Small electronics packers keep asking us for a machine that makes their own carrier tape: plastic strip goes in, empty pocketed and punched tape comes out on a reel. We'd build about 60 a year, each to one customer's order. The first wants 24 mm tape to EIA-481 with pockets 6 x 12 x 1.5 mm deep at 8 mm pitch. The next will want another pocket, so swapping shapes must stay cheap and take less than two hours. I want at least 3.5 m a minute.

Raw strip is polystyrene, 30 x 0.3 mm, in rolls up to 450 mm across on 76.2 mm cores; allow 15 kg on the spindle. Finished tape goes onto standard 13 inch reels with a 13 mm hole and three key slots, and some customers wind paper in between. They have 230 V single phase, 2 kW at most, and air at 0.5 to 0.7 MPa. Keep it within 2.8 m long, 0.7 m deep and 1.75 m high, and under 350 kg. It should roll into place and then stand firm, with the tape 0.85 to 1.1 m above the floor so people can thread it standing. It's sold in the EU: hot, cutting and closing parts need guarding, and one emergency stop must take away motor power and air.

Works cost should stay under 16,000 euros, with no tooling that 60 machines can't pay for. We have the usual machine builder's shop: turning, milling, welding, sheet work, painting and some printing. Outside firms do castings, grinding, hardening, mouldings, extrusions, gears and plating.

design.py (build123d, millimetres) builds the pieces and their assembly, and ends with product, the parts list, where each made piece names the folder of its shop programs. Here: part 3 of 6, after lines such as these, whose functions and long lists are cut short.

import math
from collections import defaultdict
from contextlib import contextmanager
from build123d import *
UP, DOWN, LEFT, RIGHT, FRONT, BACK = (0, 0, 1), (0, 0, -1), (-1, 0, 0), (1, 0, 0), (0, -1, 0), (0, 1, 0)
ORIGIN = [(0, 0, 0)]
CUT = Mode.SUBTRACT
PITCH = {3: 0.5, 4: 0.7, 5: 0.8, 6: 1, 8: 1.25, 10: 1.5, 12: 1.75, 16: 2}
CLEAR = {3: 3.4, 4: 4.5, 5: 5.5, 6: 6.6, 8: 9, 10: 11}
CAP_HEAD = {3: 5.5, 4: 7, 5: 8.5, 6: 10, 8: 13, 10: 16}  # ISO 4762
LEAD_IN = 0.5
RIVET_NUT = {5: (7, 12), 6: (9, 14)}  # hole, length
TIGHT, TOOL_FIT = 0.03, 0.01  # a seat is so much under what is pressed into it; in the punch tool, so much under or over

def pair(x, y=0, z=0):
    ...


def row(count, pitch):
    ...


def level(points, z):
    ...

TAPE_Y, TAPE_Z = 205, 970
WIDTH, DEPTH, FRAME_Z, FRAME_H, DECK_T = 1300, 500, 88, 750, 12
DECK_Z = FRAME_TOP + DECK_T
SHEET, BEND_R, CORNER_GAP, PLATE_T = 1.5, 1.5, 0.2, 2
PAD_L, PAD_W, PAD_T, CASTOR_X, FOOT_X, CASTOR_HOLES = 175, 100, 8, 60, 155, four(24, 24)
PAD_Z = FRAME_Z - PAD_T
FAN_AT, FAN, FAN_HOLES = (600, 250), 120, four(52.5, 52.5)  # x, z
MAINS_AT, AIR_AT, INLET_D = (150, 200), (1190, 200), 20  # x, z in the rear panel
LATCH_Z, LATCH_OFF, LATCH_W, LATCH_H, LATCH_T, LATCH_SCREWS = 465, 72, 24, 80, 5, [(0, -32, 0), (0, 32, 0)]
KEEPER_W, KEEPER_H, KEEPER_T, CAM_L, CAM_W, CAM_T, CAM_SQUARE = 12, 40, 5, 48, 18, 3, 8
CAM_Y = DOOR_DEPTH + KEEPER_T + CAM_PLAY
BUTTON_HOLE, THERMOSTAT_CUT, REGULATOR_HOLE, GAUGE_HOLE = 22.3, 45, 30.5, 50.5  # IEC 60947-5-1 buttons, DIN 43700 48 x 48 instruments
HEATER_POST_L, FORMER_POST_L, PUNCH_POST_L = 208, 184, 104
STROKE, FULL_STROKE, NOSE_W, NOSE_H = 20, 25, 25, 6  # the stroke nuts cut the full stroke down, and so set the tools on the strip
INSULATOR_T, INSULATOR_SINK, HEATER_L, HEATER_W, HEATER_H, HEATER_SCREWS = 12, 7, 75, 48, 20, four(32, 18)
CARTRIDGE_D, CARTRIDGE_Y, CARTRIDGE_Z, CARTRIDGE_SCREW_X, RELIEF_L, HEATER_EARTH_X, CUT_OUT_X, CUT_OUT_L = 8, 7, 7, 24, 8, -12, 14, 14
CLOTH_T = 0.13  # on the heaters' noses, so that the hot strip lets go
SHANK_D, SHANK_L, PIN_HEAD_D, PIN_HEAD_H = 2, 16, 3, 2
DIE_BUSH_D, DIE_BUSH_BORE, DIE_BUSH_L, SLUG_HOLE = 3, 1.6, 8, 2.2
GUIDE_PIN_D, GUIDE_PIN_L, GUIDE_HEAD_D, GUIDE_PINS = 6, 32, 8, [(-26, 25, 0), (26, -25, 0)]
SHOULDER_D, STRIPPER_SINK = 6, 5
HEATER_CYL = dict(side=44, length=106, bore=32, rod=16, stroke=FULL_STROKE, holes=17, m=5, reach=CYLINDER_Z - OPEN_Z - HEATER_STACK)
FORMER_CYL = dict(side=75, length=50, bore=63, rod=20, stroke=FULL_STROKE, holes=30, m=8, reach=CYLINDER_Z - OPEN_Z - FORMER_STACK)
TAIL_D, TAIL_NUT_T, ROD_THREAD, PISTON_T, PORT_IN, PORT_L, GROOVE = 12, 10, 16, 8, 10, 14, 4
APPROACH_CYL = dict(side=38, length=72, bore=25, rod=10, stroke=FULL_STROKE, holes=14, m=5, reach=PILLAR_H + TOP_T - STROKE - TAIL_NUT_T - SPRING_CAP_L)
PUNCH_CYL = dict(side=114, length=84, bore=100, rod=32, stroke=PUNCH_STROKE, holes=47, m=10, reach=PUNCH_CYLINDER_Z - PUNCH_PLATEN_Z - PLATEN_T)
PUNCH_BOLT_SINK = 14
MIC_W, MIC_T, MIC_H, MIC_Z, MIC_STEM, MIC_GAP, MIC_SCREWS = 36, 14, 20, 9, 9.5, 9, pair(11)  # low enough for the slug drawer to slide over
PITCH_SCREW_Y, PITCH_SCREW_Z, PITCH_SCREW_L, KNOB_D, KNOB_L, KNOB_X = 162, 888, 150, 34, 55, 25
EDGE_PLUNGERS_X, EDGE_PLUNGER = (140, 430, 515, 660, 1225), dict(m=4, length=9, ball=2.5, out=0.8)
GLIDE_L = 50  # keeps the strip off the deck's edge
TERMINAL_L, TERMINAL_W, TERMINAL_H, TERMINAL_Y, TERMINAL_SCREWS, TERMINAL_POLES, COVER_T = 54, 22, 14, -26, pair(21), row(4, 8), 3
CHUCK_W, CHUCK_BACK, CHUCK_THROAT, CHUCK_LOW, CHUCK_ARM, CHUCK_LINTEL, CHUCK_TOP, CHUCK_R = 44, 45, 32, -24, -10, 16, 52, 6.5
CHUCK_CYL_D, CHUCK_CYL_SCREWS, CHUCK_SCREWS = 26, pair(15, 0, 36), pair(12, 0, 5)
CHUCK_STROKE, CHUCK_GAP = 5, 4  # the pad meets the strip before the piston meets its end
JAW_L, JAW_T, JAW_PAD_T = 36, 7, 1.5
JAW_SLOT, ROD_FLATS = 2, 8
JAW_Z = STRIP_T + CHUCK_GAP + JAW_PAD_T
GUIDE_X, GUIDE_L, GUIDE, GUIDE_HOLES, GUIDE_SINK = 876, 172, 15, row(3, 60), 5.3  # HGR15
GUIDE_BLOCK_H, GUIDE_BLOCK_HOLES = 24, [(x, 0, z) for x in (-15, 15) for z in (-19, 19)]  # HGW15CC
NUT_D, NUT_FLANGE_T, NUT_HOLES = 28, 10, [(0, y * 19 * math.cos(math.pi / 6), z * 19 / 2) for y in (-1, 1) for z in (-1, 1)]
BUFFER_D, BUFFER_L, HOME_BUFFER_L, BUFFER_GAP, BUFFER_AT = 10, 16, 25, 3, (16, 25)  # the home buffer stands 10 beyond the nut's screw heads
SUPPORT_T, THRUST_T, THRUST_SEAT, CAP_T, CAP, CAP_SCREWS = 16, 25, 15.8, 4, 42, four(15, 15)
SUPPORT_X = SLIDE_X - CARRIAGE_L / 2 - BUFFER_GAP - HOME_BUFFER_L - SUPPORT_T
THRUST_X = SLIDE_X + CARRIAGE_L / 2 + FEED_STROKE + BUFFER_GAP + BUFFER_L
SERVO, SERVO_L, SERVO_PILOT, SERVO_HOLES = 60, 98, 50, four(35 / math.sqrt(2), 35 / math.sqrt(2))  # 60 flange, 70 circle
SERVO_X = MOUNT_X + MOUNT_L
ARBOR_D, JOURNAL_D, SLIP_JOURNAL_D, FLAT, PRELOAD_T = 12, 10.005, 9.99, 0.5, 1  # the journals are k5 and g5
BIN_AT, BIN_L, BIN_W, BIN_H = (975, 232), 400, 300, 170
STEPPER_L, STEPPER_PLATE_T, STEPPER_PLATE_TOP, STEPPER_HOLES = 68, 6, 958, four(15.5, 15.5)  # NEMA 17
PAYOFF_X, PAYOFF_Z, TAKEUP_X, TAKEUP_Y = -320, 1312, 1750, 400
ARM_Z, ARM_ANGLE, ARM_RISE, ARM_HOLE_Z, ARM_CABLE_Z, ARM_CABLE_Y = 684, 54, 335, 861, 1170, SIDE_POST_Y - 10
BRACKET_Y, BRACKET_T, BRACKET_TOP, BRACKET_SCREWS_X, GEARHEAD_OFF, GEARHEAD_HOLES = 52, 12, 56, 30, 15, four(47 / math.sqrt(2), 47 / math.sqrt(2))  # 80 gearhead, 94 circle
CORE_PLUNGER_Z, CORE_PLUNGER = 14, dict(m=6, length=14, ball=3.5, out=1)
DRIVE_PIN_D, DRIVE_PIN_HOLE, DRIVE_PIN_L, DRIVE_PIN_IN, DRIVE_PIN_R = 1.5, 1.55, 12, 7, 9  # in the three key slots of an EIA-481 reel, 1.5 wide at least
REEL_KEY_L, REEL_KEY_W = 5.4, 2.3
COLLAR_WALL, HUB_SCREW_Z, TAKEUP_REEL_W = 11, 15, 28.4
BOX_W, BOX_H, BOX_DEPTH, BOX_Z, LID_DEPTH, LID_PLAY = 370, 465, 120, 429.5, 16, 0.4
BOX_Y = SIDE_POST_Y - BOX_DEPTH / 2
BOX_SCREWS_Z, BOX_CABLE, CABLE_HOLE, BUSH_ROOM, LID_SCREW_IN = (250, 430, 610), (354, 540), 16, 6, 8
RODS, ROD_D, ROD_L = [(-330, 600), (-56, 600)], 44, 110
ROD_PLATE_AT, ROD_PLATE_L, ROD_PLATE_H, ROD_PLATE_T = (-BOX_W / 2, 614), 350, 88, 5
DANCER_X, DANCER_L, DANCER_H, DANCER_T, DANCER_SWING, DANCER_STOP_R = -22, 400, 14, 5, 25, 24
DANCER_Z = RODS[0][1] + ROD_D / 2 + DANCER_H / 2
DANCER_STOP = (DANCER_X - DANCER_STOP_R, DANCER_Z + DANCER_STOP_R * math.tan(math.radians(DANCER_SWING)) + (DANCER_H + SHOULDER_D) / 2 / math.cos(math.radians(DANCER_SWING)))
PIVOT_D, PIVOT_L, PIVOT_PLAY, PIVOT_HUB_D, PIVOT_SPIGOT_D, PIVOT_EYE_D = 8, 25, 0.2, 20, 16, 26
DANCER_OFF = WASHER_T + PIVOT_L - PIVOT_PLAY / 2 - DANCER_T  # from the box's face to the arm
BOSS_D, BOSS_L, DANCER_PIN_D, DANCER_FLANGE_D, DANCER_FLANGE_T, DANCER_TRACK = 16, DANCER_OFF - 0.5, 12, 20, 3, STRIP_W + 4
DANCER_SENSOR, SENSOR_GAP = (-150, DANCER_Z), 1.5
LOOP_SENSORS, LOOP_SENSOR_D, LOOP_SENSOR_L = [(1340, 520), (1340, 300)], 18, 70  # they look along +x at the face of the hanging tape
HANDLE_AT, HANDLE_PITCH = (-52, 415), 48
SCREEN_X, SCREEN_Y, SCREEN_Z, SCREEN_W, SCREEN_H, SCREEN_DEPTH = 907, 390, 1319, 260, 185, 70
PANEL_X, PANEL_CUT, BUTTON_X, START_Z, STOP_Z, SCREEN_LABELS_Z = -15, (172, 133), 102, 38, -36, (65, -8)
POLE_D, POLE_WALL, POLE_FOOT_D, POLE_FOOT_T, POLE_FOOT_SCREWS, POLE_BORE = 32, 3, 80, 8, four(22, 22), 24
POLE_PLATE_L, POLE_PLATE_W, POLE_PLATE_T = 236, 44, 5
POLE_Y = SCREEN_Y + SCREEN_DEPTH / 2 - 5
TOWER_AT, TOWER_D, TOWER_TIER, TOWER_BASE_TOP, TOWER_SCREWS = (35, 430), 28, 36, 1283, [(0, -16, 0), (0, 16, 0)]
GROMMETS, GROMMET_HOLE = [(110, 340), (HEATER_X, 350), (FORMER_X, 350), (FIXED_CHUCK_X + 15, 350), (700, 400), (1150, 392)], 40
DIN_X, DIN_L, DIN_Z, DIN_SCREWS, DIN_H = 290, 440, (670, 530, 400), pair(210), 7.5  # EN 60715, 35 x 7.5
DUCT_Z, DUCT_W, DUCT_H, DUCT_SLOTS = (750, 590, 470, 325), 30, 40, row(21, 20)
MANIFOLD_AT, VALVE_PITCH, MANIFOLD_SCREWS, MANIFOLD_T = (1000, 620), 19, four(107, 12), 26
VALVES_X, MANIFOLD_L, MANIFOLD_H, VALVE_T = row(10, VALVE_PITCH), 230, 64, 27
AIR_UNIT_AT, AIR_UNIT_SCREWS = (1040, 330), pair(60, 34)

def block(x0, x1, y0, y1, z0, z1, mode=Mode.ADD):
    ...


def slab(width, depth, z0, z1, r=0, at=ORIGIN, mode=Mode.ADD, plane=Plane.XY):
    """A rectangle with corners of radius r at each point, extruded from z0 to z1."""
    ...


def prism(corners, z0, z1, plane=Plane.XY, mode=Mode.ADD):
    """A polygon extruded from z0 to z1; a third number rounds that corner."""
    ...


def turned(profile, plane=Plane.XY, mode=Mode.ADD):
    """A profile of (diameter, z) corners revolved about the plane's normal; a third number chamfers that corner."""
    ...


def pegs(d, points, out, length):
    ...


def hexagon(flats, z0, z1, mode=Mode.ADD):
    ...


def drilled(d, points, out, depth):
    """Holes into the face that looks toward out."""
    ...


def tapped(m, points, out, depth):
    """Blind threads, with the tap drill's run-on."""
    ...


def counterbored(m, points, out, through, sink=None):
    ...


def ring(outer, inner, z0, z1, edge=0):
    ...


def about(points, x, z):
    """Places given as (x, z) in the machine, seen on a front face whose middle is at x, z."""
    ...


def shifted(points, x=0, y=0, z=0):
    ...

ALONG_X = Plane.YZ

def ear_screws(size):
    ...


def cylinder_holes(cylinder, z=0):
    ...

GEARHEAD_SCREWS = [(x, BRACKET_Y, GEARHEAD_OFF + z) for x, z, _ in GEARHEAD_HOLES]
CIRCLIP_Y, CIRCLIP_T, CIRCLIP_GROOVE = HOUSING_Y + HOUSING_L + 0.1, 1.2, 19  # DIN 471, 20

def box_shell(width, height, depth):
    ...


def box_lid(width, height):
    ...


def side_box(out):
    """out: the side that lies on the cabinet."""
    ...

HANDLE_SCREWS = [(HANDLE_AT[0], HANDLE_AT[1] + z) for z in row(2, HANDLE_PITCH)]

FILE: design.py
def make_left_box():
    seen = lambda points: about(points, -BOX_W / 2, BOX_Z)
    with BuildPart() as p:
        side_box(RIGHT)
        drilled(CLEAR[8], seen(RODS), UP, SHEET)
        drilled(CLEAR[6], seen([(DANCER_X, DANCER_Z)]), UP, SHEET)
        drilled(CLEAR[5], seen([DANCER_STOP]), UP, SHEET)
        drilled(CLEAR[4], seen(HANDLE_SCREWS), UP, SHEET)
        drilled(12.4, seen([DANCER_SENSOR]), UP, SHEET)
        drilled(CABLE_HOLE, [(PAYOFF_X + BOX_W / 2, BOX_H / 2, BOX_Y - ARM_CABLE_Y)], BACK, SHEET)
    return p.part


def make_rod_plate():
    """Backs the box's face under the guide rods and the dancer."""
    seen = lambda points: about(points, *ROD_PLATE_AT)
    with BuildPart() as p:
        slab(ROD_PLATE_L, ROD_PLATE_H, -ROD_PLATE_T, 0, 5)
        drilled(CLEAR[8], seen(RODS), UP, ROD_PLATE_T)
        drilled(6, seen([(DANCER_X, DANCER_Z)]), UP, ROD_PLATE_T)
        drilled(CLEAR[5], seen([DANCER_STOP]), UP, ROD_PLATE_T)
        drilled(28, seen([DANCER_SENSOR]), UP, ROD_PLATE_T)
    return p.part


def make_right_box():
    with BuildPart() as p:
        side_box(LEFT)
        drilled(LOOP_SENSOR_D + 0.5, about(LOOP_SENSORS, WIDTH + BOX_W / 2, BOX_Z), UP, SHEET)
    return p.part


def make_box_lid():
    with BuildPart() as p:
        box_lid(BOX_W, BOX_H)
    return p.part


def make_dancer_boss():
    with BuildPart() as p:
        ring(BOSS_D, 5, 0, BOSS_L, LEAD_IN)
    return p.part


def make_dancer_arm():
    with BuildPart() as p:
        slab(DANCER_L + 20, DANCER_H, 0, DANCER_T, 4, [(-DANCER_L / 2, 0)])
        ring(PIVOT_EYE_D, 0, 0, DANCER_T)
        drilled(PIVOT_SPIGOT_D, ORIGIN, DOWN, DANCER_T)
        drilled(CLEAR[5], [(-DANCER_L, 0, 0)], DOWN, DANCER_T)
    return p.part


def make_dancer_hub():
    """The arm's bearing; z = 0 is the shoulder that the arm is pressed onto."""
    bore, spigot, back = PIVOT_D + 0.03, PIVOT_SPIGOT_D + TIGHT, DANCER_T + PIVOT_PLAY - PIVOT_L
    with BuildPart() as p:
        turned([(bore, back, 0.3), (PIVOT_HUB_D, back, LEAD_IN), (PIVOT_HUB_D, 0, 0.3), (spigot, 0), (spigot, DANCER_T, LEAD_IN), (bore, DANCER_T, 0.3)])
    return p.part


def make_dancer_pin():
    """The strip runs between its flanges; z = 0 is on the arm."""
    near = BOX_Y - DANCER_OFF - DANCER_T - TAPE_Y - DANCER_TRACK / 2
    far, end = near + DANCER_TRACK, near + DANCER_TRACK + DANCER_FLANGE_T
    with BuildPart() as p:
        turned([(0, 0), (DANCER_FLANGE_D, 0, LEAD_IN), (DANCER_FLANGE_D, near), (DANCER_PIN_D, near), (DANCER_PIN_D, far), (DANCER_FLANGE_D, far), (DANCER_FLANGE_D, end, LEAD_IN), (0, end)])
        tapped(5, ORIGIN, DOWN, 10)
    return p.part


def make_screen_housing():
    with BuildPart() as p:
        box_shell(SCREEN_W, SCREEN_H, SCREEN_DEPTH)
        slab(PANEL_CUT[0] + 0.6, PANEL_CUT[1] + 0.6, -SHEET, 0, at=[(PANEL_X, 0)], mode=CUT)
        drilled(BUTTON_HOLE, [(BUTTON_X, START_Z, 0), (BUTTON_X, STOP_Z, 0)], UP, SHEET)
        drilled(POLE_BORE + 1, [(0, -SCREEN_H / 2, SCREEN_Y - POLE_Y)], FRONT, SHEET)
    return p.part


def make_pole_plate():
    """Stiffens the housing's floor over the pole."""
    with BuildPart() as p:
        slab(POLE_PLATE_L, POLE_PLATE_W, 0, POLE_PLATE_T, 3)
        drilled(POLE_BORE, ORIGIN, DOWN, POLE_PLATE_T)
    return p.part


def make_screen_lid():
    with BuildPart() as p:
        box_lid(SCREEN_W, SCREEN_H)
    return p.part


POLE_L = SCREEN_Z - SCREEN_H / 2 - DECK_Z - POLE_FOOT_T


def make_screen_pole():
    with BuildPart() as p:
        ring(POLE_D, POLE_D - 2 * POLE_WALL, 0, POLE_L)
    return p.part


def make_pole_foot():
    with BuildPart() as p:
        ring(POLE_FOOT_D, POLE_BORE, 0, POLE_FOOT_T)
        drilled(7, POLE_FOOT_SCREWS, DOWN, POLE_FOOT_T)
    return p.part


# ---------------------------------------------------------------- standard parts


def make_cap_screw(m, length):
    with BuildPart() as p:
        turned([(0, -length), (m, -length, min(0.12 * m, 0.6)), (m, 0), (CAP_HEAD[m], 0), (CAP_HEAD[m], m, 0.08 * m), (0, m)])
        hexagon({3: 2.5, 4: 3, 5: 4, 6: 5, 8: 6, 10: 8}[m], 0.45 * m, m, CUT)
    return p.part


def make_button_screw(m, length):
    with BuildPart() as p:
        turned([(0, -length), (m, -length, 0.12 * m), (m, 0), (1.9 * m, 0), (1.9 * m, 0.08 * m), (1.72 * m, 0.22 * m), (0.85 * m, 0.55 * m), (0, 0.55 * m)])
        hexagon(0.6 * m, 0.2 * m, m, CUT)
    return p.part


def make_countersunk_screw(m, length):
    with BuildPart() as p:
        turned([(0, -length), (m, -length, 0.1 * m), (m, -0.62 * m), (2.24 * m, 0), (0, 0)])
        hexagon(0.62 * m, -0.44 * m, 0, CUT)
    return p.part


def make_set_screw(m, length):
    with BuildPart() as p:
        turned([(0, -length), (m, -length, min(0.12 * m, 0.6)), (m, 0), (0, 0)])
        hexagon(m / 2, -m / 2, 0, CUT)
    return p.part


def make_tapping_screw(d, length):
    with BuildPart() as p:
        turned([(0, -length), (0.8, -length), (d, 0.8 * d - length), (d, 0), (8, 0), (8, 2), (5.2, 3.5), (0, 3.5)])
        slab(4, 1, 1.8, 3.5, mode=CUT)
        slab(1, 4, 1.8, 3.5, mode=CUT)
    return p.part


def make_shoulder_screw(shoulder):
    """A 6 mm shoulder and M5; z = 0 is the shoulder's end."""
    with BuildPart() as p:
        turned([(0, -9.5), (5, -9.5, 0.5), (5, 0), (SHOULDER_D, 0), (SHOULDER_D, shoulder), (10, shoulder), (10, shoulder + 4.5, 0.4), (0, shoulder + 4.5)])
        hexagon(3, shoulder + 2, shoulder + 4.5, CUT)
    return p.part


def make_pivot_screw():
    """A shoulder screw with M6; z = 0 is the shoulder's end."""
    with BuildPart() as p:
        turned([(0, -11), (6, -11, 0.6), (6, 0), (PIVOT_D, 0), (PIVOT_D, PIVOT_L), (13, PIVOT_L), (13, PIVOT_L + 5.5, 0.5), (0, PIVOT_L + 5.5)])
        hexagon(4, PIVOT_L + 2.2, PIVOT_L + 5.5, CUT)
    return p.part


def make_nut(m, flats, height):
    with BuildPart() as p:
        hexagon(flats, 0, height)
        drilled(m, ORIGIN, DOWN, height)
    return p.part


def make_ring(outer, inner, height, edge=0):
    """Washers, pins, posts, bushes and bearing rings."""
    with BuildPart() as p:
        ring(outer, inner, 0, height, edge)
    return p.part


def make_inner_ring(bore, outer, width):
    return make_ring(bore + 0.32 * (outer - bore), bore, width)


def make_outer_ring(bore, outer, width):
    return make_ring(outer, bore + 0.32 * (outer - bore) + 0.6, width, 0.3)


def make_threaded_rod():
    with BuildPart() as p:
        ring(10, 0, -PITCH_SCREW_L, 0, 0.6)
    return p.part


def make_rivet_nut(m):
    hole, length = RIVET_NUT[m]
    with BuildPart() as p:
        ring(hole, m, -length, 0)
    return p.part


def make_ball_plunger(m, length, ball, out):
    """z = 0 is its nose."""
    with BuildPart() as p:
        turned([(0, -length), (m, -length, 0.1 * m), (m, 0, 0.1 * m), (0, 0)])
        slab(m, m / 6, -m / 8, 0, mode=CUT)
        hexagon(m / 2, -length, m / 2 - length, CUT)
        with Locations((0, 0, out - ball / 2)):
            Sphere(ball / 2)
    return p.part


def make_drawer_knob():
    with BuildPart() as p:
        turned([(0, 0), (8, 0), (8, 9), (12, 9, 0.5), (12, 15, 1), (0, 15)])
        drilled(4, ORIGIN, DOWN, 8)
    return p.part


def make_trim_bin():
    with BuildPart() as p:
        slab(BIN_L - 16, BIN_W - 16, 0, BIN_H, 10)
        slab(BIN_L, BIN_W, BIN_H - 14, BIN_H, 14)
        slab(BIN_L - 21, BIN_W - 21, 3, BIN_H, 8, mode=CUT)
        slab(100, 28, -BIN_L / 2, BIN_L / 2, 12, [(0, BIN_H - 32)], CUT, ALONG_X)
    return p.part


def make_edge_glide():
    with BuildPart() as p:
        pegs(DECK_T, [(0, -GLIDE_L / 2, -DECK_T / 2)], BACK, GLIDE_L)
        block(0, DECK_T, -GLIDE_L, GLIDE_L, -DECK_T, 0, CUT)
    return p.part


def make_release_cloth():
    with BuildPart() as p:
        slab(HEATER_L, NOSE_W, 0, CLOTH_T)
    return p.part


def make_port_plug():
    with BuildPart() as p:
        turned([(0, -6), (10, -6, 0.5), (10, 8), (12, 8), (12, 12, 0.5), (0, 12)])
    return p.part


def make_circlip():
    with BuildPart() as p:
        ring(24.4, CIRCLIP_GROOVE, 0, CIRCLIP_T)
        slab(10, 3, 0, CIRCLIP_T, at=[(10, 0)], mode=CUT)
    return p.part


def make_knurled_nut():
    with BuildPart() as p:
        turned([(10, 0), (20, 0), (20, 13), (40, 13, 0.5), (40, 23, 0.5), (10, 23)])
    return p.part


def make_thumb_screw():
    with BuildPart() as p:
        turned([(0, -25), (5, -25, 0.5), (5, 0), (11, 0), (11, 9), (0, 9)])
        slab(24, 9, -2.5, 2.5, 4, [(0, 7)], plane=ALONG_X)
    return p.part


def make_punch_pin(d, length, point=0):
    """z = 0 is the top of its head."""
    with BuildPart() as p:
        tip = [(0.3, -length), (d, point - length)] if point else [(d, -length)]
        turned([(0, -length), *tip, (d, -SHANK_L - 0.5), (SHANK_D, -SHANK_L), (SHANK_D, -PIN_HEAD_H), (PIN_HEAD_D, -PIN_HEAD_H), (PIN_HEAD_D, 0), (0, 0)])
    return p.part


def make_guide_pin():
    """z = 0 is the top of its head."""
    with BuildPart() as p:
        turned([(0, -GUIDE_PIN_L), (GUIDE_PIN_D, -GUIDE_PIN_L, LEAD_IN), (GUIDE_PIN_D, -PIN_HEAD_H), (GUIDE_HEAD_D, -PIN_HEAD_H), (GUIDE_HEAD_D, 0), (0, 0)])
    return p.part


def make_die_bush():
    """z = 0 is its cutting face; the bore opens under a short land, and the lower end leads it into its seat."""
    lead, relief = DIE_BUSH_D - 0.2, DIE_BUSH_BORE + 0.4
    with BuildPart() as p:
        turned([(DIE_BUSH_BORE, 0), (DIE_BUSH_BORE, -2), (relief, -2.5), (relief, -DIE_BUSH_L), (lead, -DIE_BUSH_L), (lead, 0.8 - DIE_BUSH_L), (DIE_BUSH_D, 1.3 - DIE_BUSH_L), (DIE_BUSH_D, 0)])
    return p.part


def make_earth_stud():
    with BuildPart() as p:
        turned([(0, 0), (10, 0), (10, 5), (5, 5), (5, 14, 0.5), (0, 14)])
    return p.part


def make_air_fitting():
    with BuildPart() as p:
        ring(5, 0, -4, 0)
        nipples(ORIGIN, UP)
        drilled(2.8, [(0, 0, PORT_L)], UP, PORT_L + 4)
    return p.part


def make_mains_plug():
    with BuildPart() as p:
        turned([(0, 0), (14, 0), (16, 16), (36, 30), (36, 52, 1), (0, 52)])
        pegs(4.8, pair(9.5, 0, 52), UP, 19)
    return p.part


def make_cable_bush(hole, bore):
    with BuildPart() as p:
        turned([(bore, -8), (hole, -8, 0.5), (hole, 0), (hole + 3, 0), (hole + 3, 1.5, 0.5), (bore, 1.5, 0.5)])
    return p.part


def make_cable_clip():
    with BuildPart() as p:
        slab(34, 20, 0, 2, 3)
        slab(26, 12, 2, 13, 2)
        drilled(6, [(x, 6, 7) for x in row(2, 10)], BACK, 12)
    return p.part


def make_grommet(holes):
    """Its membrane is pierced for each cable, at (x, y, diameter), and shut elsewhere."""
    with BuildPart() as p:
        turned([(0, 0), (34, 0), (34, -DECK_T - 2), (GROMMET_HOLE, -DECK_T - 2, 1), (GROMMET_HOLE, 0), (47, 0), (47, 2.5, 1), (0, 2.5)])
        for x, y, d in holes:
            drilled(d + 0.2, [(x, y, 0)], DOWN, 2.5)
    return p.part


def make_inlet(bore):
    """An M20 cable gland or bulkhead union."""
    with BuildPart() as p:
        turned([(0, -12), (INLET_D, -12), (INLET_D, 0), (22, 0), (22, 24, 3), (0, 24)])
        hexagon(24, 0, 5)
        drilled(bore, [(0, 0, 24)], UP, 36)
    return p.part


# ---------------------------------------------------------------- bought units

WHEEL_D, WHEEL_TRAIL = 56, 14


def make_castor_fork():
    axle = WHEEL_D / 2 - PAD_Z
    with BuildPart() as p:
        slab(64, 64, -3, 0, 6)
        ring(44, 0, -18, -3, 2)
        for y in (-15, 12):
            prism([(-16, -16), (16, -16), (WHEEL_TRAIL + 10, axle - 9, 7), (WHEEL_TRAIL - 9, axle - 9, 7)], y, y + 3, Plane.XZ)
        pegs(8, [(WHEEL_TRAIL, -17, axle)], BACK, 34)
        drilled(CLEAR[6], CASTOR_HOLES, UP, 3)
    return p.part


def make_foot_pad():
    with BuildPart() as p:
        turned([(0, 0), (64, 0, 1), (64, 9), (36, 19), (16, 19), (16, 8), (0, 8)])
    return p.part


def make_foot_stem():
    with BuildPart() as p:
        ring(16, 0, 8, 108, 1)
        hexagon(22, 19, 28)
    return p.part

def make_latch_body():
    with BuildPart() as p:
        slab(LATCH_W, LATCH_H, 0, LATCH_T, 3)
        slab(LATCH_W - 4.4, LATCH_H - 32.4, -16, 0, 2)
        slab(15, 9, 0, LATCH_T, 1, [(0, 20), (0, -14)], CUT)
        drilled(10.1, [(0, 0, LATCH_T)], UP, 21)
        drilled(15.2, [(0, 0, LATCH_T)], UP, 4.1)
        drilled(4, LATCH_SCREWS, DOWN, LATCH_T)
    return p.part


def make_latch_spindle():
    with BuildPart() as p:
        turned([(0, -CAM_Y), (14, -CAM_Y), (14, -16.1), (10, -16.1), (10, 1), (15, 1), (15, 6, 0.5), (0, 6)])
        slab(CAM_SQUARE, CAM_SQUARE, 0.3 - CAM_Y - CAM_T, -CAM_Y)
        slab(2, 9, 2, 6, mode=CUT)
        drilled(5, [(0, 0, 0.3 - CAM_Y - CAM_T)], DOWN, 10)
    return p.part


def button_barrel(bezel, height):
    turned([(0, -14), (22, -14), (22, 0), (bezel, 0), (bezel, height, 1), (0, height)])


def make_selector():
    with BuildPart() as p:
        button_barrel(34, 12)
        slab(42, 12, 12, 28, 4, [(4, 0)])
        slab(30, 4, 27, 28, at=[(3, 0)], mode=CUT)
    return p.part


def make_selector_pointer():
    with BuildPart() as p:
        slab(30, 4, 27, 28.2, at=[(3, 0)])
    return p.part


def make_start_button():
    with BuildPart() as p:
        button_barrel(23, 2)
        slab(29, 24, 0, 7, 2)
        slab(23, 18, 7, 11, 2)
    return p.part


def make_stop_button():
    with BuildPart() as p:
        button_barrel(29, 7)
        turned([(0, 7), (18, 7), (18, 14), (31, 14), (31, 21), (24, 25), (0, 27)])
    return p.part


def make_contact_block():
    with BuildPart() as p:
        slab(30, 40, -48, -SHEET, 3)
        drilled(22, [(0, 0, -SHEET)], UP, 15)
    return p.part


def make_thermostat():
    with BuildPart() as p:
        slab(48, 48, 0, 7, 2)
        slab(THERMOSTAT_CUT, THERMOSTAT_CUT, -78, 0)
        slab(40, 24, 6.4, 7, 1, [(0, 7)], CUT)
        slab(7, 6, 7, 7.8, 1, [(x, -15) for x in row(4, 10)])
    return p.part


def make_panel_clip(width, height):
    with BuildPart() as p:
        slab(width + 9, height + 9, -10, -SHEET, 3)
        slab(width, height, -10, -SHEET, mode=CUT)
    return p.part


def nipples(points, out, length=PORT_L, d=11):
    """Push-in fittings, for tube 5 under their diameter."""
    pegs(d, points, out, length)
    drilled(d - 5, [Vector(*q) + Vector(out) * length for q in points], out, 6)


def make_regulator():
    with BuildPart() as p:
        slab(40, 40, -52, -SHEET, 6)
        turned([(0, -SHEET), (30, -SHEET), (30, 12), (27, 12), (25, 42, 2), (0, 42)])
        nipples(pair(8, 20, -36), BACK, d=15)
        nipples([(8, -20, -36)], FRONT)
        nipples([(-8, -20, -36)], FRONT, d=9)
    return p.part


def make_gauge():
    with BuildPart() as p:
        turned([(0, -42), (12, -42), (12, -26), (50, -26), (50, 0), (58, 0), (58, 8, 2), (44, 8), (44, 3), (6, 3), (6, 6), (0, 6)])
        prism([(-4, -5), (-5, -4), (12.5, 13.5), (13.5, 12.5)], 5, 6)
    return p.part


def make_gauge_dial():
    with BuildPart() as p:
        ring(44, 6, 3, 4)
        with BuildSketch(Plane.XY.offset(3.7)) as ticks:
            with PolarLocations(19, 11, -45, 297):
                Rectangle(4, 0.8)
        extrude(ticks.sketch, 0.3, mode=CUT)
    return p.part


def make_touch_panel():
    with BuildPart() as p:
        slab(188, 149, 0, 5, 4)
        slab(*PANEL_CUT, -36, 0)
        slab(166, 124, 4, 5, 2, mode=CUT)
    return p.part


def make_touch_keypad():
    with BuildPart() as p:
        slab(166, 124, 4, 5, 2)
        slab(110, 84, 4, 5, at=[(-2, 1)], mode=CUT)
        pegs(8, [(70, y, 5) for y in row(4, 19)], UP, 0.5)
    return p.part


def make_touch_display():
    with BuildPart() as p:
        slab(110, 84, 4, 4.6, at=[(-2, 1)])
    return p.part


def make_tower_base():
    """With the bolt and cap that hold the tiers."""
    top = TOWER_BASE_TOP - DECK_Z
    cap = top + 3 * TOWER_TIER
    with BuildPart() as p:
        turned([(0, 0), (42, 0), (42, 4), (16, 4), (16, 24), (9, 24), (9, top - 44), (TOWER_D, top - 40), (TOWER_D, top), (6, top), (6, cap), (TOWER_D, cap), (TOWER_D, cap + 2, 1), (0, cap + 2)])
        drilled(CLEAR[4], TOWER_SCREWS, DOWN, 4)
    return p.part


def make_barrel_sensor():
    """M12 x 1; z = 0 is its sensing face."""
    with BuildPart() as p:
        ring(12, 0, -45, 0, 0.6)
    return p.part


def make_loop_sensor():
    """M18 x 1; z = 0 is on its beam, which leaves the window toward +x."""
    with BuildPart() as p:
        ring(LOOP_SENSOR_D, 0, -LOOP_SENSOR_L, 10, 0.6)
        drilled(12, [(LOOP_SENSOR_D / 2, 0, 0)], RIGHT, 3)
    return p.part


def make_pull_handle():
    with BuildPart() as p:
        slab(HANDLE_PITCH + 8, 52, -4, 4, 6, plane=ALONG_X)
        slab(HANDLE_PITCH - 8, 40, -4, 4, 3, mode=CUT, plane=ALONG_X)
        block(-4, 4, -HANDLE_PITCH, HANDLE_PITCH, -26, 0, CUT)
        drilled(4, [(0, y, 0) for y in row(2, HANDLE_PITCH)], DOWN, 10)
    return p.part


CHAMBER_Z, TAP_DEPTH, REED_L = 12, 14, 18


def switch_grooves(c):
    return row(2, c["side"] / 3) if c["bore"] < 100 else row(3, c["side"] / 4.6)


def cylinder_barrel(c, ports):
    """z = 0 is the face that it stands on; the rod leaves toward -z."""
    half = c["side"] / 2
    slab(c["side"], c["side"], 0, c["length"], c["side"] / 14)
    edge = half - GROOVE / 2
    slab(GROOVE, GROOVE, 0, c["length"], at=[q for a in switch_grooves(c) for q in ((a, -edge), (-edge, a), (edge, a) if ports == BACK else (a, edge))], mode=CUT)
    drilled(c["rod"] + 0.1, ORIGIN, DOWN, CHAMBER_Z)
    drilled(c["bore"], [(0, 0, CHAMBER_Z)], DOWN, c["stroke"] + PISTON_T)
    nipples([(ports[0] * half, ports[1] * half, z) for z in (PORT_IN + 8, c["length"] - PORT_IN)], ports)


def make_stroke_cylinder(c):
    """A tail rod with a nut sets its stroke."""
    with BuildPart() as p:
        cylinder_barrel(c, BACK)
        drilled(TAIL_D + 0.1, [(0, 0, c["length"])], UP, c["length"] - CHAMBER_Z)
        drilled(c["m"], cylinder_holes(c), DOWN, TAP_DEPTH)
        drilled(c["m"], cylinder_holes(c, c["length"]), UP, TAP_DEPTH)
    return p.part


def make_approach_cylinder():
    with BuildPart() as p:
        cylinder_barrel(APPROACH_CYL, BACK)
        drilled(APPROACH_CYL["m"], cylinder_holes(APPROACH_CYL), DOWN, TAP_DEPTH)
    return p.part


def make_punch_cylinder():
    c = PUNCH_CYL
    with BuildPart() as p:
        cylinder_barrel(c, RIGHT)
        counterbored(c["m"], cylinder_holes(c, c["length"]), UP, c["length"], PUNCH_BOLT_SINK)
        drilled(c["bore"] - 14, [(0, 0, c["length"])], UP, 2)
    return p.part


def piston(c):
    z = CHAMBER_Z + c["stroke"]
    turned([(0, -c["reach"]), (c["rod"], -c["reach"], 0.5), (c["rod"], z), (c["bore"] - 0.1, z), (c["bore"] - 0.1, z + PISTON_T), (0, z + PISTON_T)])


def tail_end(c):
    return c["length"] + STROKE + TAIL_NUT_T


def make_stroke_piston(c):
    with BuildPart() as p:
        piston(c)
        ring(TAIL_D, 0, CHAMBER_Z + c["stroke"], tail_end(c))
        hexagon(c["rod"] + 2, tail_end(c) - TAIL_NUT_T, tail_end(c))
        drilled(8, [(0, 0, -c["reach"])], DOWN, ROD_THREAD)
        drilled(6, [(0, 0, tail_end(c))], UP, 12)
    return p.part


def make_approach_piston():
    with BuildPart() as p:
        piston(APPROACH_CYL)
        pegs(6, [(0, 0, -APPROACH_CYL["reach"])], DOWN, 10)
    return p.part


def make_punch_piston():
    with BuildPart() as p:
        piston(PUNCH_CYL)
        drilled(8, [(0, 0, -PUNCH_CYL["reach"])], DOWN, ROD_THREAD)
    return p.part


CHUCK_PISTON_Z, CHUCK_ROD_Z, CHUCK_GROOVE_X = CHUCK_LINTEL + 10 + CHUCK_STROKE, JAW_Z + JAW_T - JAW_SLOT, (CHUCK_W - GROOVE) / 2


def make_chuck_cylinder():
    with BuildPart() as p:
        slab(CHUCK_W, CHUCK_CYL_D, CHUCK_LINTEL, CHUCK_TOP + 6, 2)
        slab(GROOVE, GROOVE, CHUCK_LINTEL, CHUCK_TOP + 6, at=[(CHUCK_GROOVE_X, 0)], mode=CUT)
        drilled(10.1, [(0, 0, CHUCK_LINTEL)], DOWN, 10)
        drilled(20, [(0, 0, CHUCK_PISTON_Z - CHUCK_STROKE)], DOWN, CHUCK_STROKE + PISTON_T)
        counterbored(4, shifted(CHUCK_CYL_SCREWS, y=-CHUCK_CYL_D / 2), FRONT, CHUCK_CYL_D)
        nipples(pair(10, 0, CHUCK_TOP + 6), UP, 9)
    return p.part


def make_chuck_piston():
    with BuildPart() as p:
        turned([(0, CHUCK_ROD_Z), (10, CHUCK_ROD_Z), (10, CHUCK_PISTON_Z), (19.9, CHUCK_PISTON_Z), (19.9, CHUCK_PISTON_Z + PISTON_T), (0, CHUCK_PISTON_Z + PISTON_T)])
        slab(10, 2, CHUCK_ROD_Z, CHUCK_ROD_Z + JAW_SLOT + 1, at=[(0, y) for y in row(2, ROD_FLATS + 2)], mode=CUT)
        drilled(4, [(0, 0, CHUCK_ROD_Z)], DOWN, 9)
    return p.part


def make_reed_switch():
    with BuildPart() as p:
        slab(GROOVE, GROOVE, -REED_L / 2, REED_L / 2)
    return p.part


def make_cartridge_heater():
    """Its leads leave the strain relief toward -z."""
    with BuildPart() as p:
        turned([(0, -RELIEF_L), (4.5, -RELIEF_L), (6, 0), (CARTRIDGE_D, 0, 0.4), (CARTRIDGE_D, HEATER_L, 0.4), (0, HEATER_L)])
    return p.part


def make_cut_out():
    with BuildPart() as p:
        turned([(0, -6), (4, -6, 0.4), (4, 0), (11, 0), (11, CUT_OUT_L, 1), (0, CUT_OUT_L)])
        hexagon(12, 0, 4)
    return p.part


def make_thermocouple():
    with BuildPart() as p:
        turned([(0, -6), (6, -6), (6, 0), (5, 0), (5, 12), (0, 12)])
        hexagon(8, 0, 4)
    return p.part


def make_ceramic_terminal():
    with BuildPart() as p:
        slab(TERMINAL_L, TERMINAL_W, 0, TERMINAL_H, 2)
        drilled(CLEAR[4], TERMINAL_SCREWS, DOWN, TERMINAL_H)
        drilled(5, [(x, y, TERMINAL_H) for x in TERMINAL_POLES for y in row(2, 11)], UP, 4)
        for out in (FRONT, BACK):
            drilled(4, [(x, out[1] * TERMINAL_W / 2, TERMINAL_H / 2) for x in TERMINAL_POLES], out, 3)
    return p.part


def make_micrometer():
    """z = 0 is its shoulder; the spindle points to -z."""
    with BuildPart() as p:
        turned([(0, -MIC_T - MIC_GAP), (5, -MIC_T - MIC_GAP), (5, -MIC_T), (MIC_STEM, -MIC_T), (MIC_STEM, 0), (11.5, 0), (11.5, 14), (14, 18), (14, 42, 1), (9, 42), (9, 52, 1), (0, 52)])
    return p.part


def make_guide_rail():
    """Along x; z = 0 is its seat."""
    with BuildPart() as p:
        slab(GUIDE_L, GUIDE, 0, GUIDE)
        slab(GUIDE_L, 2, 8, 11, at=[(0, y) for y in row(2, GUIDE - 2)], mode=CUT)
        drilled(CLEAR[4], [(x, 0, 0) for x in GUIDE_HOLES], DOWN, GUIDE)
        drilled(7.5, [(x, 0, GUIDE) for x in GUIDE_HOLES], UP, GUIDE_SINK)
    return p.part


GUIDE_BLOCK_TAPS = [(x, z, GUIDE_BLOCK_H) for x, _, z in GUIDE_BLOCK_HOLES]


def make_guide_block():
    with BuildPart() as p:
        slab(61, 33, 4.3, GUIDE_BLOCK_H - 0.5)
        slab(40, 47, GUIDE_BLOCK_H - 9, GUIDE_BLOCK_H)
        slab(61, GUIDE + 0.1, 0, GUIDE + 0.05, mode=CUT)
        slab(61, 2, 8.05, 10.95, at=[(0, y) for y in row(2, GUIDE - 1.8)])
        drilled(5, GUIDE_BLOCK_TAPS, UP, 9)
    return p.part


SUPPORT_BEARING_X, THRUST_BEARING_X = SUPPORT_X + 4, THRUST_X + THRUST_T - THRUST_SEAT
LOCKNUT_X, LOCKNUT_T, COUPLING_X, COUPLING_L = THRUST_BEARING_X + 16, 8, SERVO_X - 45, 28


def make_ball_screw():
    """z runs with the machine's x, from the support block's outer face."""
    left, right, neck = SUPPORT_BEARING_X + 8 - SUPPORT_X, THRUST_BEARING_X - SUPPORT_X, LOCKNUT_X + LOCKNUT_T + 1 - SUPPORT_X
    with BuildPart() as p:
        turned([(0, 2), (JOURNAL_D, 2, 0.5), (JOURNAL_D, left), (14, left), (14, left + 2), (16, left + 2), (16, right - 2), (15, right - 2), (15, right), (12, right), (12, neck), (10, neck), (10, neck + 13, 0.5), (0, neck + 13)])
    return p.part


def make_ball_nut():
    """Along x; its origin is on the flange's seat."""
    with BuildPart() as p:
        turned([(16.1, -NUT_FLANGE_T), (48, -NUT_FLANGE_T), (48, 0), (NUT_D, 0), (NUT_D, 46, 0.5), (16.1, 46)], ALONG_X)
        for z in (-30, 20):
            block(-NUT_FLANGE_T, 0, -24, 24, z, z + 10, CUT)
        drilled(CLEAR[5], NUT_HOLES, RIGHT, NUT_FLANGE_T)
    return p.part


def make_coupling(outer, length, first, second):
    """Two clamping hubs and what joins them."""
    a, b = 0.36 * length, 0.64 * length
    with BuildPart() as p:
        turned([(first, 0), (outer, 0, 0.5), (outer, a), (outer - 4, a), (outer - 4, b), (outer, b), (outer, length, 0.5), (second, length), (second, length / 2), (first, length / 2)])
    return p.part


def make_servo():
    """z = 0 is its flange; the shaft points to -z."""
    with BuildPart() as p:
        slab(SERVO, SERVO, 0, 8, 5)
        slab(SERVO, SERVO, 8, SERVO_L - 34, 20)
        slab(SERVO - 4, SERVO - 4, SERVO_L - 34, SERVO_L, 12)
        ring(SERVO_PILOT, 0, -3, 0)
        slab(16, 14, 36, 54, 2, [(0, SERVO / 2 + 4)])
        slab(16, 14, SERVO_L - 26, SERVO_L - 8, 2, [(0, SERVO / 2 + 2)])
        drilled(14.1, [(0, 0, -3)], DOWN, 12)
        drilled(30, [(0, 0, 9)], DOWN, 50)
        drilled(CLEAR[5], SERVO_HOLES, DOWN, 8)
        drilled(10, level(SERVO_HOLES, 8), DOWN, SERVO_L)
    return p.part


def make_servo_rotor():
    with BuildPart() as p:
        turned([(0, -30), (14, -30, 0.5), (14, 9.2), (29.4, 9.2), (29.4, 58.8), (0, 58.8)])
    return p.part


def make_buffer(length):
    with BuildPart() as p:
        turned([(0, -6), (4, -6), (4, 0), (BUFFER_D, 0), (BUFFER_D, length, 1), (0, length)])
    return p.part


def make_flat_sensor():
    with BuildPart() as p:
        slab(10, 26, 0, 6, 1, [(0, -3)])
        drilled(CLEAR[3], ORIGIN, DOWN, 6)
    return p.part


def make_stepper():
    """z = 0 is its face; the shaft points to +z."""
    with BuildPart() as p:
        slab(42, 42, -STEPPER_L, 0, 5)
        ring(22, 0, 0, 2)
        drilled(5.1, [(0, 0, 2)], UP, 10)
        drilled(25, [(0, 0, -8)], UP, 32)
        drilled(3, STEPPER_HOLES, UP, 5)
    return p.part


def make_stepper_rotor():
    with BuildPart() as p:
        turned([(0, -39.8), (24.6, -39.8), (24.6, -8.2), (5, -8.2), (5, 24, 0.3), (0, 24)])
        block(2, 3, -3, 3, 8, 24, CUT)
    return p.part


GEARHEAD_Y, GEARHEAD_L, GEARMOTOR_L = BRACKET_Y + BRACKET_T, 40, 125


def make_gearmotor():
    """In the spindle's frame: an 80 mm gearhead with its motor above the output."""
    with BuildPart() as p:
        slab(80, 80, -GEARHEAD_Y - GEARHEAD_L - 8, -GEARHEAD_Y, 6, [(0, GEARHEAD_OFF)], plane=Plane.XZ)
        pegs(78, [(0, GEARHEAD_Y, GEARHEAD_OFF)], BACK, GEARMOTOR_L)
        pegs(34, [(0, GEARHEAD_Y, 0)], FRONT, 3)
        drilled(10.1, [(0, GEARHEAD_Y - 3, 0)], FRONT, 12)
        drilled(30, [(0, GEARHEAD_Y + 9, 0)], FRONT, 12)
        drilled(5, shifted(GEARHEAD_SCREWS, y=BRACKET_T), FRONT, 12)
    return p.part


def make_gearmotor_shaft():
    with BuildPart() as p:
        turned([(0, GEARHEAD_Y - 34), (10, GEARHEAD_Y - 34, 0.5), (10, GEARHEAD_Y + 9.1), (29.6, GEARHEAD_Y + 9.1), (29.6, GEARHEAD_Y + 20.9), (0, GEARHEAD_Y + 20.9)])
    return p.part


def make_tape_reel():
    with BuildPart() as p:
        turned([(13, 0), (330, 0), (330, 2), (100, 2), (100, TAKEUP_REEL_W - 2), (330, TAKEUP_REEL_W - 2), (330, TAKEUP_REEL_W), (13, TAKEUP_REEL_W)])
        with BuildSketch() as windows:
            with PolarLocations(105, 3):
                SlotOverall(90, 50, rotation=90)
            with PolarLocations(DRIVE_PIN_R - 1.5, 3, 90):
                Rectangle(REEL_KEY_L, REEL_KEY_W)
        extrude(windows.sketch, TAKEUP_REEL_W, mode=CUT)
    return p.part


def make_din_rail():
    with BuildPart() as p:
        slab(DIN_L, 27, 0, DIN_H)
        slab(DIN_L, 35, DIN_H - 1, DIN_H)
        slab(DIN_L, 25, 1, DIN_H, mode=CUT)
        drilled(5.2, DIN_SCREWS, DOWN, 1)
    return p.part


def make_wiring_duct():
    with BuildPart() as p:
        slab(DIN_L, DUCT_W, 0, DUCT_H)
        slab(DIN_L, DUCT_W + 1.2, DUCT_H - 1.5, DUCT_H)
        slab(DIN_L, DUCT_W - 3, 1.5, DUCT_H, mode=CUT)
        slab(10, DUCT_W + 2, 10, DUCT_H, at=[(x, 0) for x in DUCT_SLOTS], mode=CUT)
        drilled(5.2, DIN_SCREWS, DOWN, 1.5)
    return p.part


def make_duct_lid():
    with BuildPart() as p:
        slab(DIN_L, DUCT_W + 3.6, DUCT_H - 3, DUCT_H + 1.2)
        slab(DIN_L, DUCT_W + 1.2, DUCT_H - 1.5, DUCT_H, mode=CUT)
        slab(DIN_L, DUCT_W + 0.2, DUCT_H - 3, DUCT_H, mode=CUT)
    return p.part


def make_din_module(width, height, depth, poles):
    """Clips over the rail; its terminals lie on the steps above and below its nose."""
    step = DIN_H + 0.7 * depth
    with BuildPart() as p:
        slab(width, height, 4, step)
        slab(width, height / 2, step, DIN_H + depth)
        slab(width, 35, DIN_H - 1, DIN_H, mode=CUT)
        slab(width, 34, 4, DIN_H, mode=CUT)
        drilled(4, [(x, y, step) for x in row(poles, width / poles) for y in row(2, 0.76 * height)], UP, 4)
    return p.part


def make_drive(size):
    width, height, depth = size
    with BuildPart() as p:
        slab(width, height, 0, depth, 2)
        slab(width, height + 24, 0, 3, 2)
        slab(2.5, height, 6, 0.45 * depth, at=[(x, 0) for x in row(3, 7)], mode=CUT)
        slab(width / 3, height / 5, depth, depth + 10, 1, [(x, y) for x in row(2, width / 2) for y in row(3, height / 3.6)])
        drilled(5, ear_screws(size), DOWN, 3)
    return p.part


def make_fan():
    with BuildPart() as p:
        slab(FAN, FAN, 0, 25, 6)
        drilled(FAN - 5, ORIGIN, DOWN, 25)
        ring(42, 0, 0, 24)
        with BuildSketch() as struts:
            with PolarLocations(39, 4, 45):
                Rectangle(42, 6)
        extrude(struts.sketch, 3)
        drilled(4, FAN_HOLES, DOWN, 25)
    return p.part


def make_manifold():
    with BuildPart() as p:
        slab(MANIFOLD_L, MANIFOLD_H, 0, MANIFOLD_T)
        drilled(CLEAR[4], MANIFOLD_SCREWS, DOWN, MANIFOLD_T)
        for y in row(2, 40):
            pegs(16, [(-MANIFOLD_L / 2, y, MANIFOLD_T / 2)], LEFT, 34)
        nipples([(MANIFOLD_L / 2, y, MANIFOLD_T / 2) for y in row(4, 15)], RIGHT)
    return p.part


def make_valve(solenoids):
    with BuildPart() as p:
        slab(18, 72, 0, VALVE_T, 1.5)
        slab(18, 32, 0, 46, 2, [(0, y) for y in row(2, 104)[:solenoids]])
        nipples([(0, y, VALVE_T) for y in row(2, 20)], UP)
    return p.part


def make_air_unit():
    """From right to left: lockout valve, filter-regulator, coalescing filter, dump valve with pressure switch."""
    with BuildPart() as p:
        slab(140, 84, 0, 3, 4)
        slab(190, 30, 3, 46, 2)
        slab(42, 42, 3, 56, 5, [(x, 0) for x in row(4, 48)])
        for x in row(2, 48):
            pegs(36, [(x, -21, 32)], FRONT, 76)
        pegs(30, [(24, 21, 32)], BACK, 44)
        pegs(38, [(24, 0, 56)], UP, 16)
        slab(30, 12, 56, 74, 3, [(72, 0)])
        slab(26, 34, 22, 52, 2, [(-82, 38)])
        nipples([(95, 0, 28)], RIGHT, 18, 15)
        nipples([(-95, 0, 28)], LEFT, 18, 15)
        drilled(CLEAR[4], AIR_UNIT_SCREWS, DOWN, 3)
    return p.part


# ---------------------------------------------------------------- parts lists

PALE, ALLOY, BLACK, BLACKENED = "#c6cac3 paint", "aluminium", "black plastic", "blackened steel"
S235, DC01, AL, C45, O1 = "mild steel S235", "steel DC01", "aluminium 6061-T6", "steel C45", "tool steel O1"

MADE = [
    (S235, PALE, ["Leg", "Front rail", "Rear rail", "Cross rail", "Arm rail", "Mullion", "Left post", "Right post", "Corner pad", "Lug", "Keeper", "Payoff upright", "Payoff beam", "Payoff brace", "Arm plate",
                  "Takeup post", "Takeup beam", "Takeup brace", "Tube cap", "Post foot", "Saddle", "Screen pole", "Pole foot", "Pole plate", "Door stiffener", "Stay boss", "Box plate"]),
    (DC01, PALE, ["Floor sheet", "Left side sheet", "Right side sheet", "Narrow side sheet", "Rear panel", "Left door", "Right door", "Left box", "Right box", "Box lid", "Screen housing", "Screen lid", "Slitter hood"]),
    (S235, "chrome", ["Deck"]),
    (S235, "zinc steel", ["Latch cam", "Sensor flag", "Door stay", "Rod plate", "Drawer runner"]),
    (S235, BLACKENED, ["Stepper plate", "Dancer arm"]),
    (DC01, "#77805f paint", ["Slug drawer"]),
    (DC01, "#c9c2b0 paint", ["Punch apron"]),
    ("galvanised steel DX51D", "zinc steel", ["Electrical panel", "Air panel"]),
    ("aluminium 5052-H32", "#7d8280 paint", ["Label plate"]),
    (AL, ALLOY, ["Heater base", "Former base", "Punch base", "Heater side", "Station side", "Heater top", "Former top", "Punch top", "Platen", "Punch platen", "Cylinder riser", "Pillar", "Bridge", "Punch spacer",
                 "Parallel", "Micrometer block", "Pitch knob", "Rail stand", "Entry stand", "Terminal shelf", "Chuck frame", "Chuck jaw", "Chuck post", "Feed leg", "Carriage", "Chuck yoke", "Motor mount",
                 "Slitter foot", "Front slitter plate", "Rear slitter plate", "Gear case", "Spindle housing", "Bearing sleeve", "Motor bracket", "Reel hub", "Reel collar", "Reel disc", "Dancer boss", "Dancer pin"]),
    (AL, "black anodised aluminium", ["Feed bed", "Support block", "Thrust block", "Bearing cap"]),
    (C45, BLACKENED, ["Front entry rail", "Rear entry rail", "Front exit rail", "Rear exit rail", "Slitter gear", "Slitter pinion"]),
    (C45, "steel", ["Rod extension", "Bolster", "Pin holder", "Arbor", "Payoff shaft", "Takeup shaft", "Spool pin", "Knife hub", "Cross key", "Spring cap"]),
    ("alloy steel 42CrMo4", "steel", ["Mould", "Pressure plate", "Stripper", "Die plate"]),
    (O1, "steel", ["Backing plate", "Knife"]),
    ("brass C360", "brass", ["Heater block"]),
    ("phosphor bronze", "bronze", ["Dancer hub"]),
    ("PPS-GF40", "#9a7448 plastic", ["Insulator"]),
    ("phenolic laminate", "#b8905a plastic", ["Guide rod"]),
    ("acetal (POM)", BLACK, ["Entry horn", "Trim guide"]),
    ("acrylic", "clear", ["Reel flange"]),
    ("PC", "clear", ["Nip guard", "Terminal cover"]),
    ("silicone", "#b5452f rubber", ["Forming seal"]),
    ("rubber NBR", "black rubber", ["Jaw pad"]),
    ("spring steel", "steel", ["Stripper spring", "Punch spring", "Return spring"]),
]


def female(m, points, out, depth, pitch=None):
    return [{"male": False, "d": m, "pitch": pitch or PITCH[m], "from": list(q), "to": list(Vector(*q) - Vector(out) * depth)} for q in points]


def male(m, z0, z1, pitch=None):
    return [{"male": True, "d": m, "pitch": pitch or PITCH[m], "from": [0, 0, z0], "to": [0, 0, z1]}]


def bought(name, finish=None, grams=None, threads=None, **more):
    return {key: value for key, value in dict(bought=name, finish=finish, grams=grams, threads=threads, **more).items() if value}


def stroke_cylinder(title, c, name, grams):
    return {
        f"{title} cylinder": bought(name, ALLOY, grams, female(c["m"], cylinder_holes(c), DOWN, TAP_DEPTH) + female(c["m"], cylinder_holes(c, c["length"]), UP, TAP_DEPTH)),
        f"{title} piston": bought(name, "chrome", grams // 2, female(8, [(0, 0, -c["reach"])], DOWN, ROD_THREAD) + female(6, [(0, 0, tail_end(c))], UP, 12)),
        f"{title} switch": bought(name, BLACK, 1),
    }


def bearing(number, name):
    return {f"Bearing {number} inner ring": bought(name, "steel"), f"Bearing {number} outer ring": bought(name, "steel")}


# DIN rail modules: rail, x, width, height, depth, terminals in a row, colour, grams, what is ordered
MODULES = {
    "Power supply": (0, [110], 55, 100, 105, 4, ALLOY, 620, "DIN rail power supply 230 V to 24 V 5 A 120 W"),
    "Fuse terminal": (0, [150, 170, 190], 9, 72, 56, 1, BLACK, 20, "DIN rail fuse terminal with fuse 24 V 2.5 A"),
    "PLC": (0, [284], 175, 100, 81, 26, "#4b5158 plastic", 530, "DIN rail PLC 24 V, 36 inputs, 24 transistor outputs, 3 of them for pulses"),
    "Stop relay": (0, [384], 23, 99, 110, 3, "#e0c020 plastic", 190, "DIN rail two-channel safety relay 24 V"),
    "Contactor": (0, [419, 465], 45, 78, 86, 4, "#d5d7d2 plastic", 340, "DIN rail safety contactor 230 V 12 A, coil 24 V"),
    "Motor relay": (2, [310, 330], 16, 78, 66, 2, "#35699c plastic", 90, "DIN rail solid-state relay 230 V 3 A with motor capacitor, input 24 V"),
    "Terminal row": (1, [190, 390], 180, 52, 42, 29, "#9b9e9b plastic", 330, "DIN rail terminal blocks 2.5 mm2 24 A, row of 29"),
    "Main breaker": (2, [120], 36, 84, 70, 2, "#e6e6e0 plastic", 230, "DIN rail circuit breaker 2-pole 230 V 16 A with residual current trip"),
    "Branch breaker": (2, [170, 190, 210, 230], 18, 84, 70, 1, "#e6e6e0 plastic", 110, "DIN rail circuit breaker 230 V 6 A"),
    "Heater relay": (2, [400, 450], 30, 90, 100, 2, BLACK, 260, "DIN rail solid-state relay 230 V 10 A on heat sink"),
}

CASTOR, FOOT, LATCH, GAUGE = "swivel castor 56 mm nylon wheel, 120 kg", "levelling foot M16 x 100", "flush quarter-turn cabinet latch", "panel pressure gauge 50 mm 1 MPa"
SELECTOR, TOUCH, TOWER = "lever selector switch 22 mm 230 V 10 A", "touch screen 5.7 inch 24 V 8 W", "LED tower light 24 V 3 W, three tiers on a pole"
APPROACH, PUNCH = "compact air cylinder bore 25 stroke 25, 0.6 MPa", "compact air cylinder bore 100 stroke 12, rod ordered with M8, 0.6 MPa, NBR seals, with two reed switches 24 V"
CHUCK = "free-mount air cylinder bore 20 stroke 5, non-rotating rod with flats, 0.6 MPa, with reed switch 24 V"
BALL_SCREW, SERVO_NAME = "ball screw 16 mm, lead 10, ends machined", "AC servo motor 230 V 400 W 1.3 N m 3000 rpm with 17-bit encoder"
STEPPER, GEARMOTOR = "closed-loop stepper motor NEMA 17 24 V 2 A 0.55 N m with encoder", "reversible geared motor 230 V 25 W 60:1, 22 rpm, with friction brake and thermal cut-out"
MANIFOLD = "plug-in valve manifold, eight 5/2 and two 5/3 exhaust-centre solenoid valves 24 V 2.5 W on one multi-pole socket, four supply zones, exhaust throttles, silencers"
GROMMET_PATTERNS = "ABCDEF"

BOUGHT = {
    "Castor fork": bought(CASTOR, "zinc steel", 330), "Castor wheel": bought(CASTOR, "#dedbd0 plastic", 60),
    "Foot pad": bought(FOOT, BLACK, 70), "Foot stem": bought(FOOT, "zinc steel", 170, male(16, 28, 108)),
    "Foot nut": bought("ISO4032 M16"), "Lock nut": bought("ISO4032 M10"), "Sensor nut": bought("ISO4035 M12x1"), "Reel nut": bought("DIN466 M10"),
    "Washer": bought("ISO7089 M6"), "Hinge washer": bought("NYLON M6"), "Dowel": bought("ISO2338 6x20"), "Pitch screw": bought("ROD M10x150"),
    "Washer M4": bought("ISO7089 M4"), "Deck dowel": bought("ISO2338 6x16"), "Drive pin": bought("ISO2338 1.5x12"),
    "Pivot screw": bought("shoulder screw ISO 7379 8 x 25, M6", BLACKENED, 17, male(6, 0, -11)),
    "Hinge screw": bought("socket shoulder screw 6 x 6, M5", BLACKENED, 5, male(5, 0, -9.5)),
    "Stripper screw": bought("shoulder screw ISO 7379 6 x 25, M5", BLACKENED, 9, male(5, 0, -9.5)),
    "Thumb screw": bought("wing screw M5 x 25", BLACK, 7, male(5, 0, -25)),
    "Circlip": bought("circlip DIN 471 20 x 1.2", BLACKENED, 1.3, material="spring steel"),
    "Latch body": bought(LATCH, "#8c908e paint", 90, female(4, LATCH_SCREWS, DOWN, LATCH_T)),
    "Latch spindle": bought(LATCH, "chrome", 25, female(5, [(0, 0, 0.3 - CAM_Y - CAM_T)], DOWN, 10)),
    "Selector": bought(SELECTOR, BLACK, 30, male(22, 0, -14, 1)), "Selector pointer": bought(SELECTOR, "white plastic", 1),
    "Start button": bought("lit push button 22 mm 24 V", "#16a04a plastic", 20, male(22, 0, -14, 1)),
    "Stop button": bought("emergency stop button 22 mm 24 V, latching", "#c8203c plastic", 30, male(22, 0, -14, 1)),
    "Contact block": bought("two-pole contact block 230 V 10 A with fixing collar", "#3c3f42 plastic", 40, female(22, [(0, 0, -SHEET)], UP, 15, 1)),
    "Temperature controller": bought("PID temperature controller 48 x 48, 230 V 5 W, type K, with over-temperature cut-out", "#45484b plastic", 140),
    "Controller clip": bought("panel mounting clip 48 x 48", "white plastic", 8), "Screen clip": bought("panel mounting clip frame for the touch screen", "zinc steel", 60),
    "Regulator": bought("panel air regulator with push-in ports: 10 mm through, 6 mm out, 4 mm gauge, 0.05 to 0.85 MPa", BLACK, 190, male(30, -SHEET, 12, 1.5)),
    "Regulator nut": bought("regulator panel nut M30 x 1.5", "#b01e3c plastic", 6, female(30, ORIGIN, DOWN, 11, 1.5)),
    "Gauge": bought(GAUGE, BLACK, 90, male(50, 0, -26, 1.5)), "Gauge dial": bought(GAUGE, "white paint", 4),
    "Gauge nut": bought("gauge panel nut M50 x 1.5", BLACK, 8, female(50, ORIGIN, DOWN, 8, 1.5)),
    "Touch panel": bought(TOUCH, "#b9bcb8 plastic", 700), "Touch keypad": bought(TOUCH, "#1f6b6b plastic", 15), "Touch display": bought(TOUCH, "#e3cdb0 plastic", 12),
    "Tower base": bought(TOWER, "#b9bcbe paint", 220), "Green lamp": bought(TOWER, "#1e8a50 plastic", 20), "Amber lamp": bought(TOWER, "#ee7a1c plastic", 20), "Red lamp": bought(TOWER, "#d8283c plastic", 20),
    "Dancer sensor": bought("inductive proximity sensor M12 24 V", "chrome", 30, male(12, 0, -45, 1)),
    "Loop sensor": bought("photoelectric sensor M18 24 V, side-looking, with background suppression, 300 mm", "chrome", 60, male(LOOP_SENSOR_D, -15, -LOOP_SENSOR_L, 1)),
    "Loop sensor nut": bought("thin nut M18 x 1", "chrome", 7, female(LOOP_SENSOR_D, ORIGIN, DOWN, 4, 1)),
    "Slide sensor": bought("flat inductive home and limit sensor 24 V", BLACK, 5),
    "Earth stud": bought("earthing weld stud M5", "copper", 4, male(5, 5, 14)), "Earth nut": bought("ISO4032 M5"),
    "Toothed washer M4": bought("toothed lock washer DIN 6797 A 4.3", "zinc steel"), "Toothed washer M5": bought("toothed lock washer DIN 6797 A 5.3", "zinc steel"), "Wave washer": bought("DIN137 M4"),
    "Cable bush": bought("snap-in cable bush 16 mm", BLACK, 0.8), "Pole bush": bought("snap-in cable bush 24 mm", BLACK, 1), "Cable clip": bought("self-adhesive twin cable clamp", "white plastic", 4),
    "Toothed washer M6": bought("toothed lock washer DIN 6797 A 6.4", "zinc steel"), "Toothed washer M8": bought("toothed lock washer DIN 6797 A 8.4", "zinc steel"),
    **{f"Rivet nut M{m}": bought(f"steel rivet nut M{m}, small head, for a 3 mm wall", "zinc steel", m - 3, female(m, ORIGIN, UP, length)) for m, (_, length) in RIVET_NUT.items()},
    "Edge plunger": bought("ball plunger M4 x 9, light spring, 2 N", "stainless steel", 0.6, male(4, 0, -EDGE_PLUNGER["length"])),
    "Core plunger": bought("ball plunger M6 x 14, 11 to 18 N", BLACKENED, 2, male(6, 0, -CORE_PLUNGER["length"])),
    "Bearing spring": bought("wave spring washer for a 22 mm bearing, 40 N at 1 mm", BLACKENED, 0.4, material="spring steel"),
    "Drawer knob": bought("knob 12 mm with M4 insert", BLACK, 3, female(4, ORIGIN, DOWN, 8)), "Trim bin": bought("Euro container 400 x 300 x 170", "#77797c plastic", 1000, material="PP"),
    "Port plug": bought("blanking plug for 10 mm push-in fittings", "white plastic", 1), "Edge glide": bought("self-adhesive half-round polyethylene glide 12 x 50", "white plastic", 3),
    "Release cloth": bought("self-adhesive PTFE-coated glass cloth tape 25 x 0.13 for 260 C", "#9a7448 plastic", 0.5),
    "Duct lid": bought("lid for wiring duct 30 mm", "#9b9e9b plastic", 30),
    "Air fitting": bought("push-in fitting M5 for 6 mm tube", "chrome", 5, male(5, 0, -4)), "Mains plug": bought("earthed mains plug 230 V 16 A", BLACK, 40),
    "Pull handle": bought("pull handle 48 mm", BLACK, 20, female(4, [(0, y, 0) for y in row(2, HANDLE_PITCH)], DOWN, 10)),
    **{f"Grommet {letter}": bought(f"snap-in cable bush 40 mm with sealing membrane, pierced to pattern {letter}", BLACK, 9) for letter in GROMMET_PATTERNS},
    "Mains gland": bought("cable gland M20", BLACK, 12, male(INLET_D, 0, -12, 1.5)), "Air inlet": bought("bulkhead push-in union M20 for 10 mm tube", "chrome", 50, male(INLET_D, 0, -12, 1.5)),
    "Inlet nut": bought("lock nut M20 x 1.5", "chrome", 8, female(INLET_D, ORIGIN, DOWN, 5, 1.5)),
    **stroke_cylinder("Heater", HEATER_CYL, "adjustable-stroke compact air cylinder bore 32 stroke 25, 0.6 MPa, FKM seals, with two reed switches 24 V", 400),
    **stroke_cylinder("Former", FORMER_CYL, "adjustable-stroke compact air cylinder bore 63 stroke 25, rod ordered with M8, 0.6 MPa, with two reed switches 24 V", 620),
    "Approach cylinder": bought(APPROACH, ALLOY, 210, female(APPROACH_CYL["m"], cylinder_holes(APPROACH_CYL), DOWN, TAP_DEPTH)),
    "Approach piston": bought(APPROACH, "chrome", 50, male(6, -APPROACH_CYL["reach"], -APPROACH_CYL["reach"] - 10)),
    "Punch cylinder": bought(PUNCH, ALLOY, 1800), "Punch switch": bought(PUNCH, BLACK, 1), "Punch piston": bought(PUNCH, "chrome", 700, female(8, [(0, 0, -PUNCH_CYL["reach"])], DOWN, ROD_THREAD)),
    "Chuck cylinder": bought(CHUCK, ALLOY, 110), "Chuck switch": bought(CHUCK, BLACK, 1), "Chuck piston": bought(CHUCK, "chrome", 20, female(4, [(0, 0, CHUCK_ROD_Z)], DOWN, 9)),
    **{f"{title} post": bought(f"hardened and ground guide shaft 12 x {length}", "chrome", round(0.89 * length), material="hardened shaft steel")
       for title, length in (("Heater", HEATER_POST_L), ("Former", FORMER_POST_L), ("Punch", PUNCH_POST_L))},
    "Ball bush": bought("linear ball bush LM12UU", "steel", 32),
    "Punch pin": bought("hardened headed punch, point 1.55, shank 2 x 20", "steel", 0.5), "Pilot": bought("hardened pilot punch, point 1.52, shank 2 x 23", "steel", 0.55),
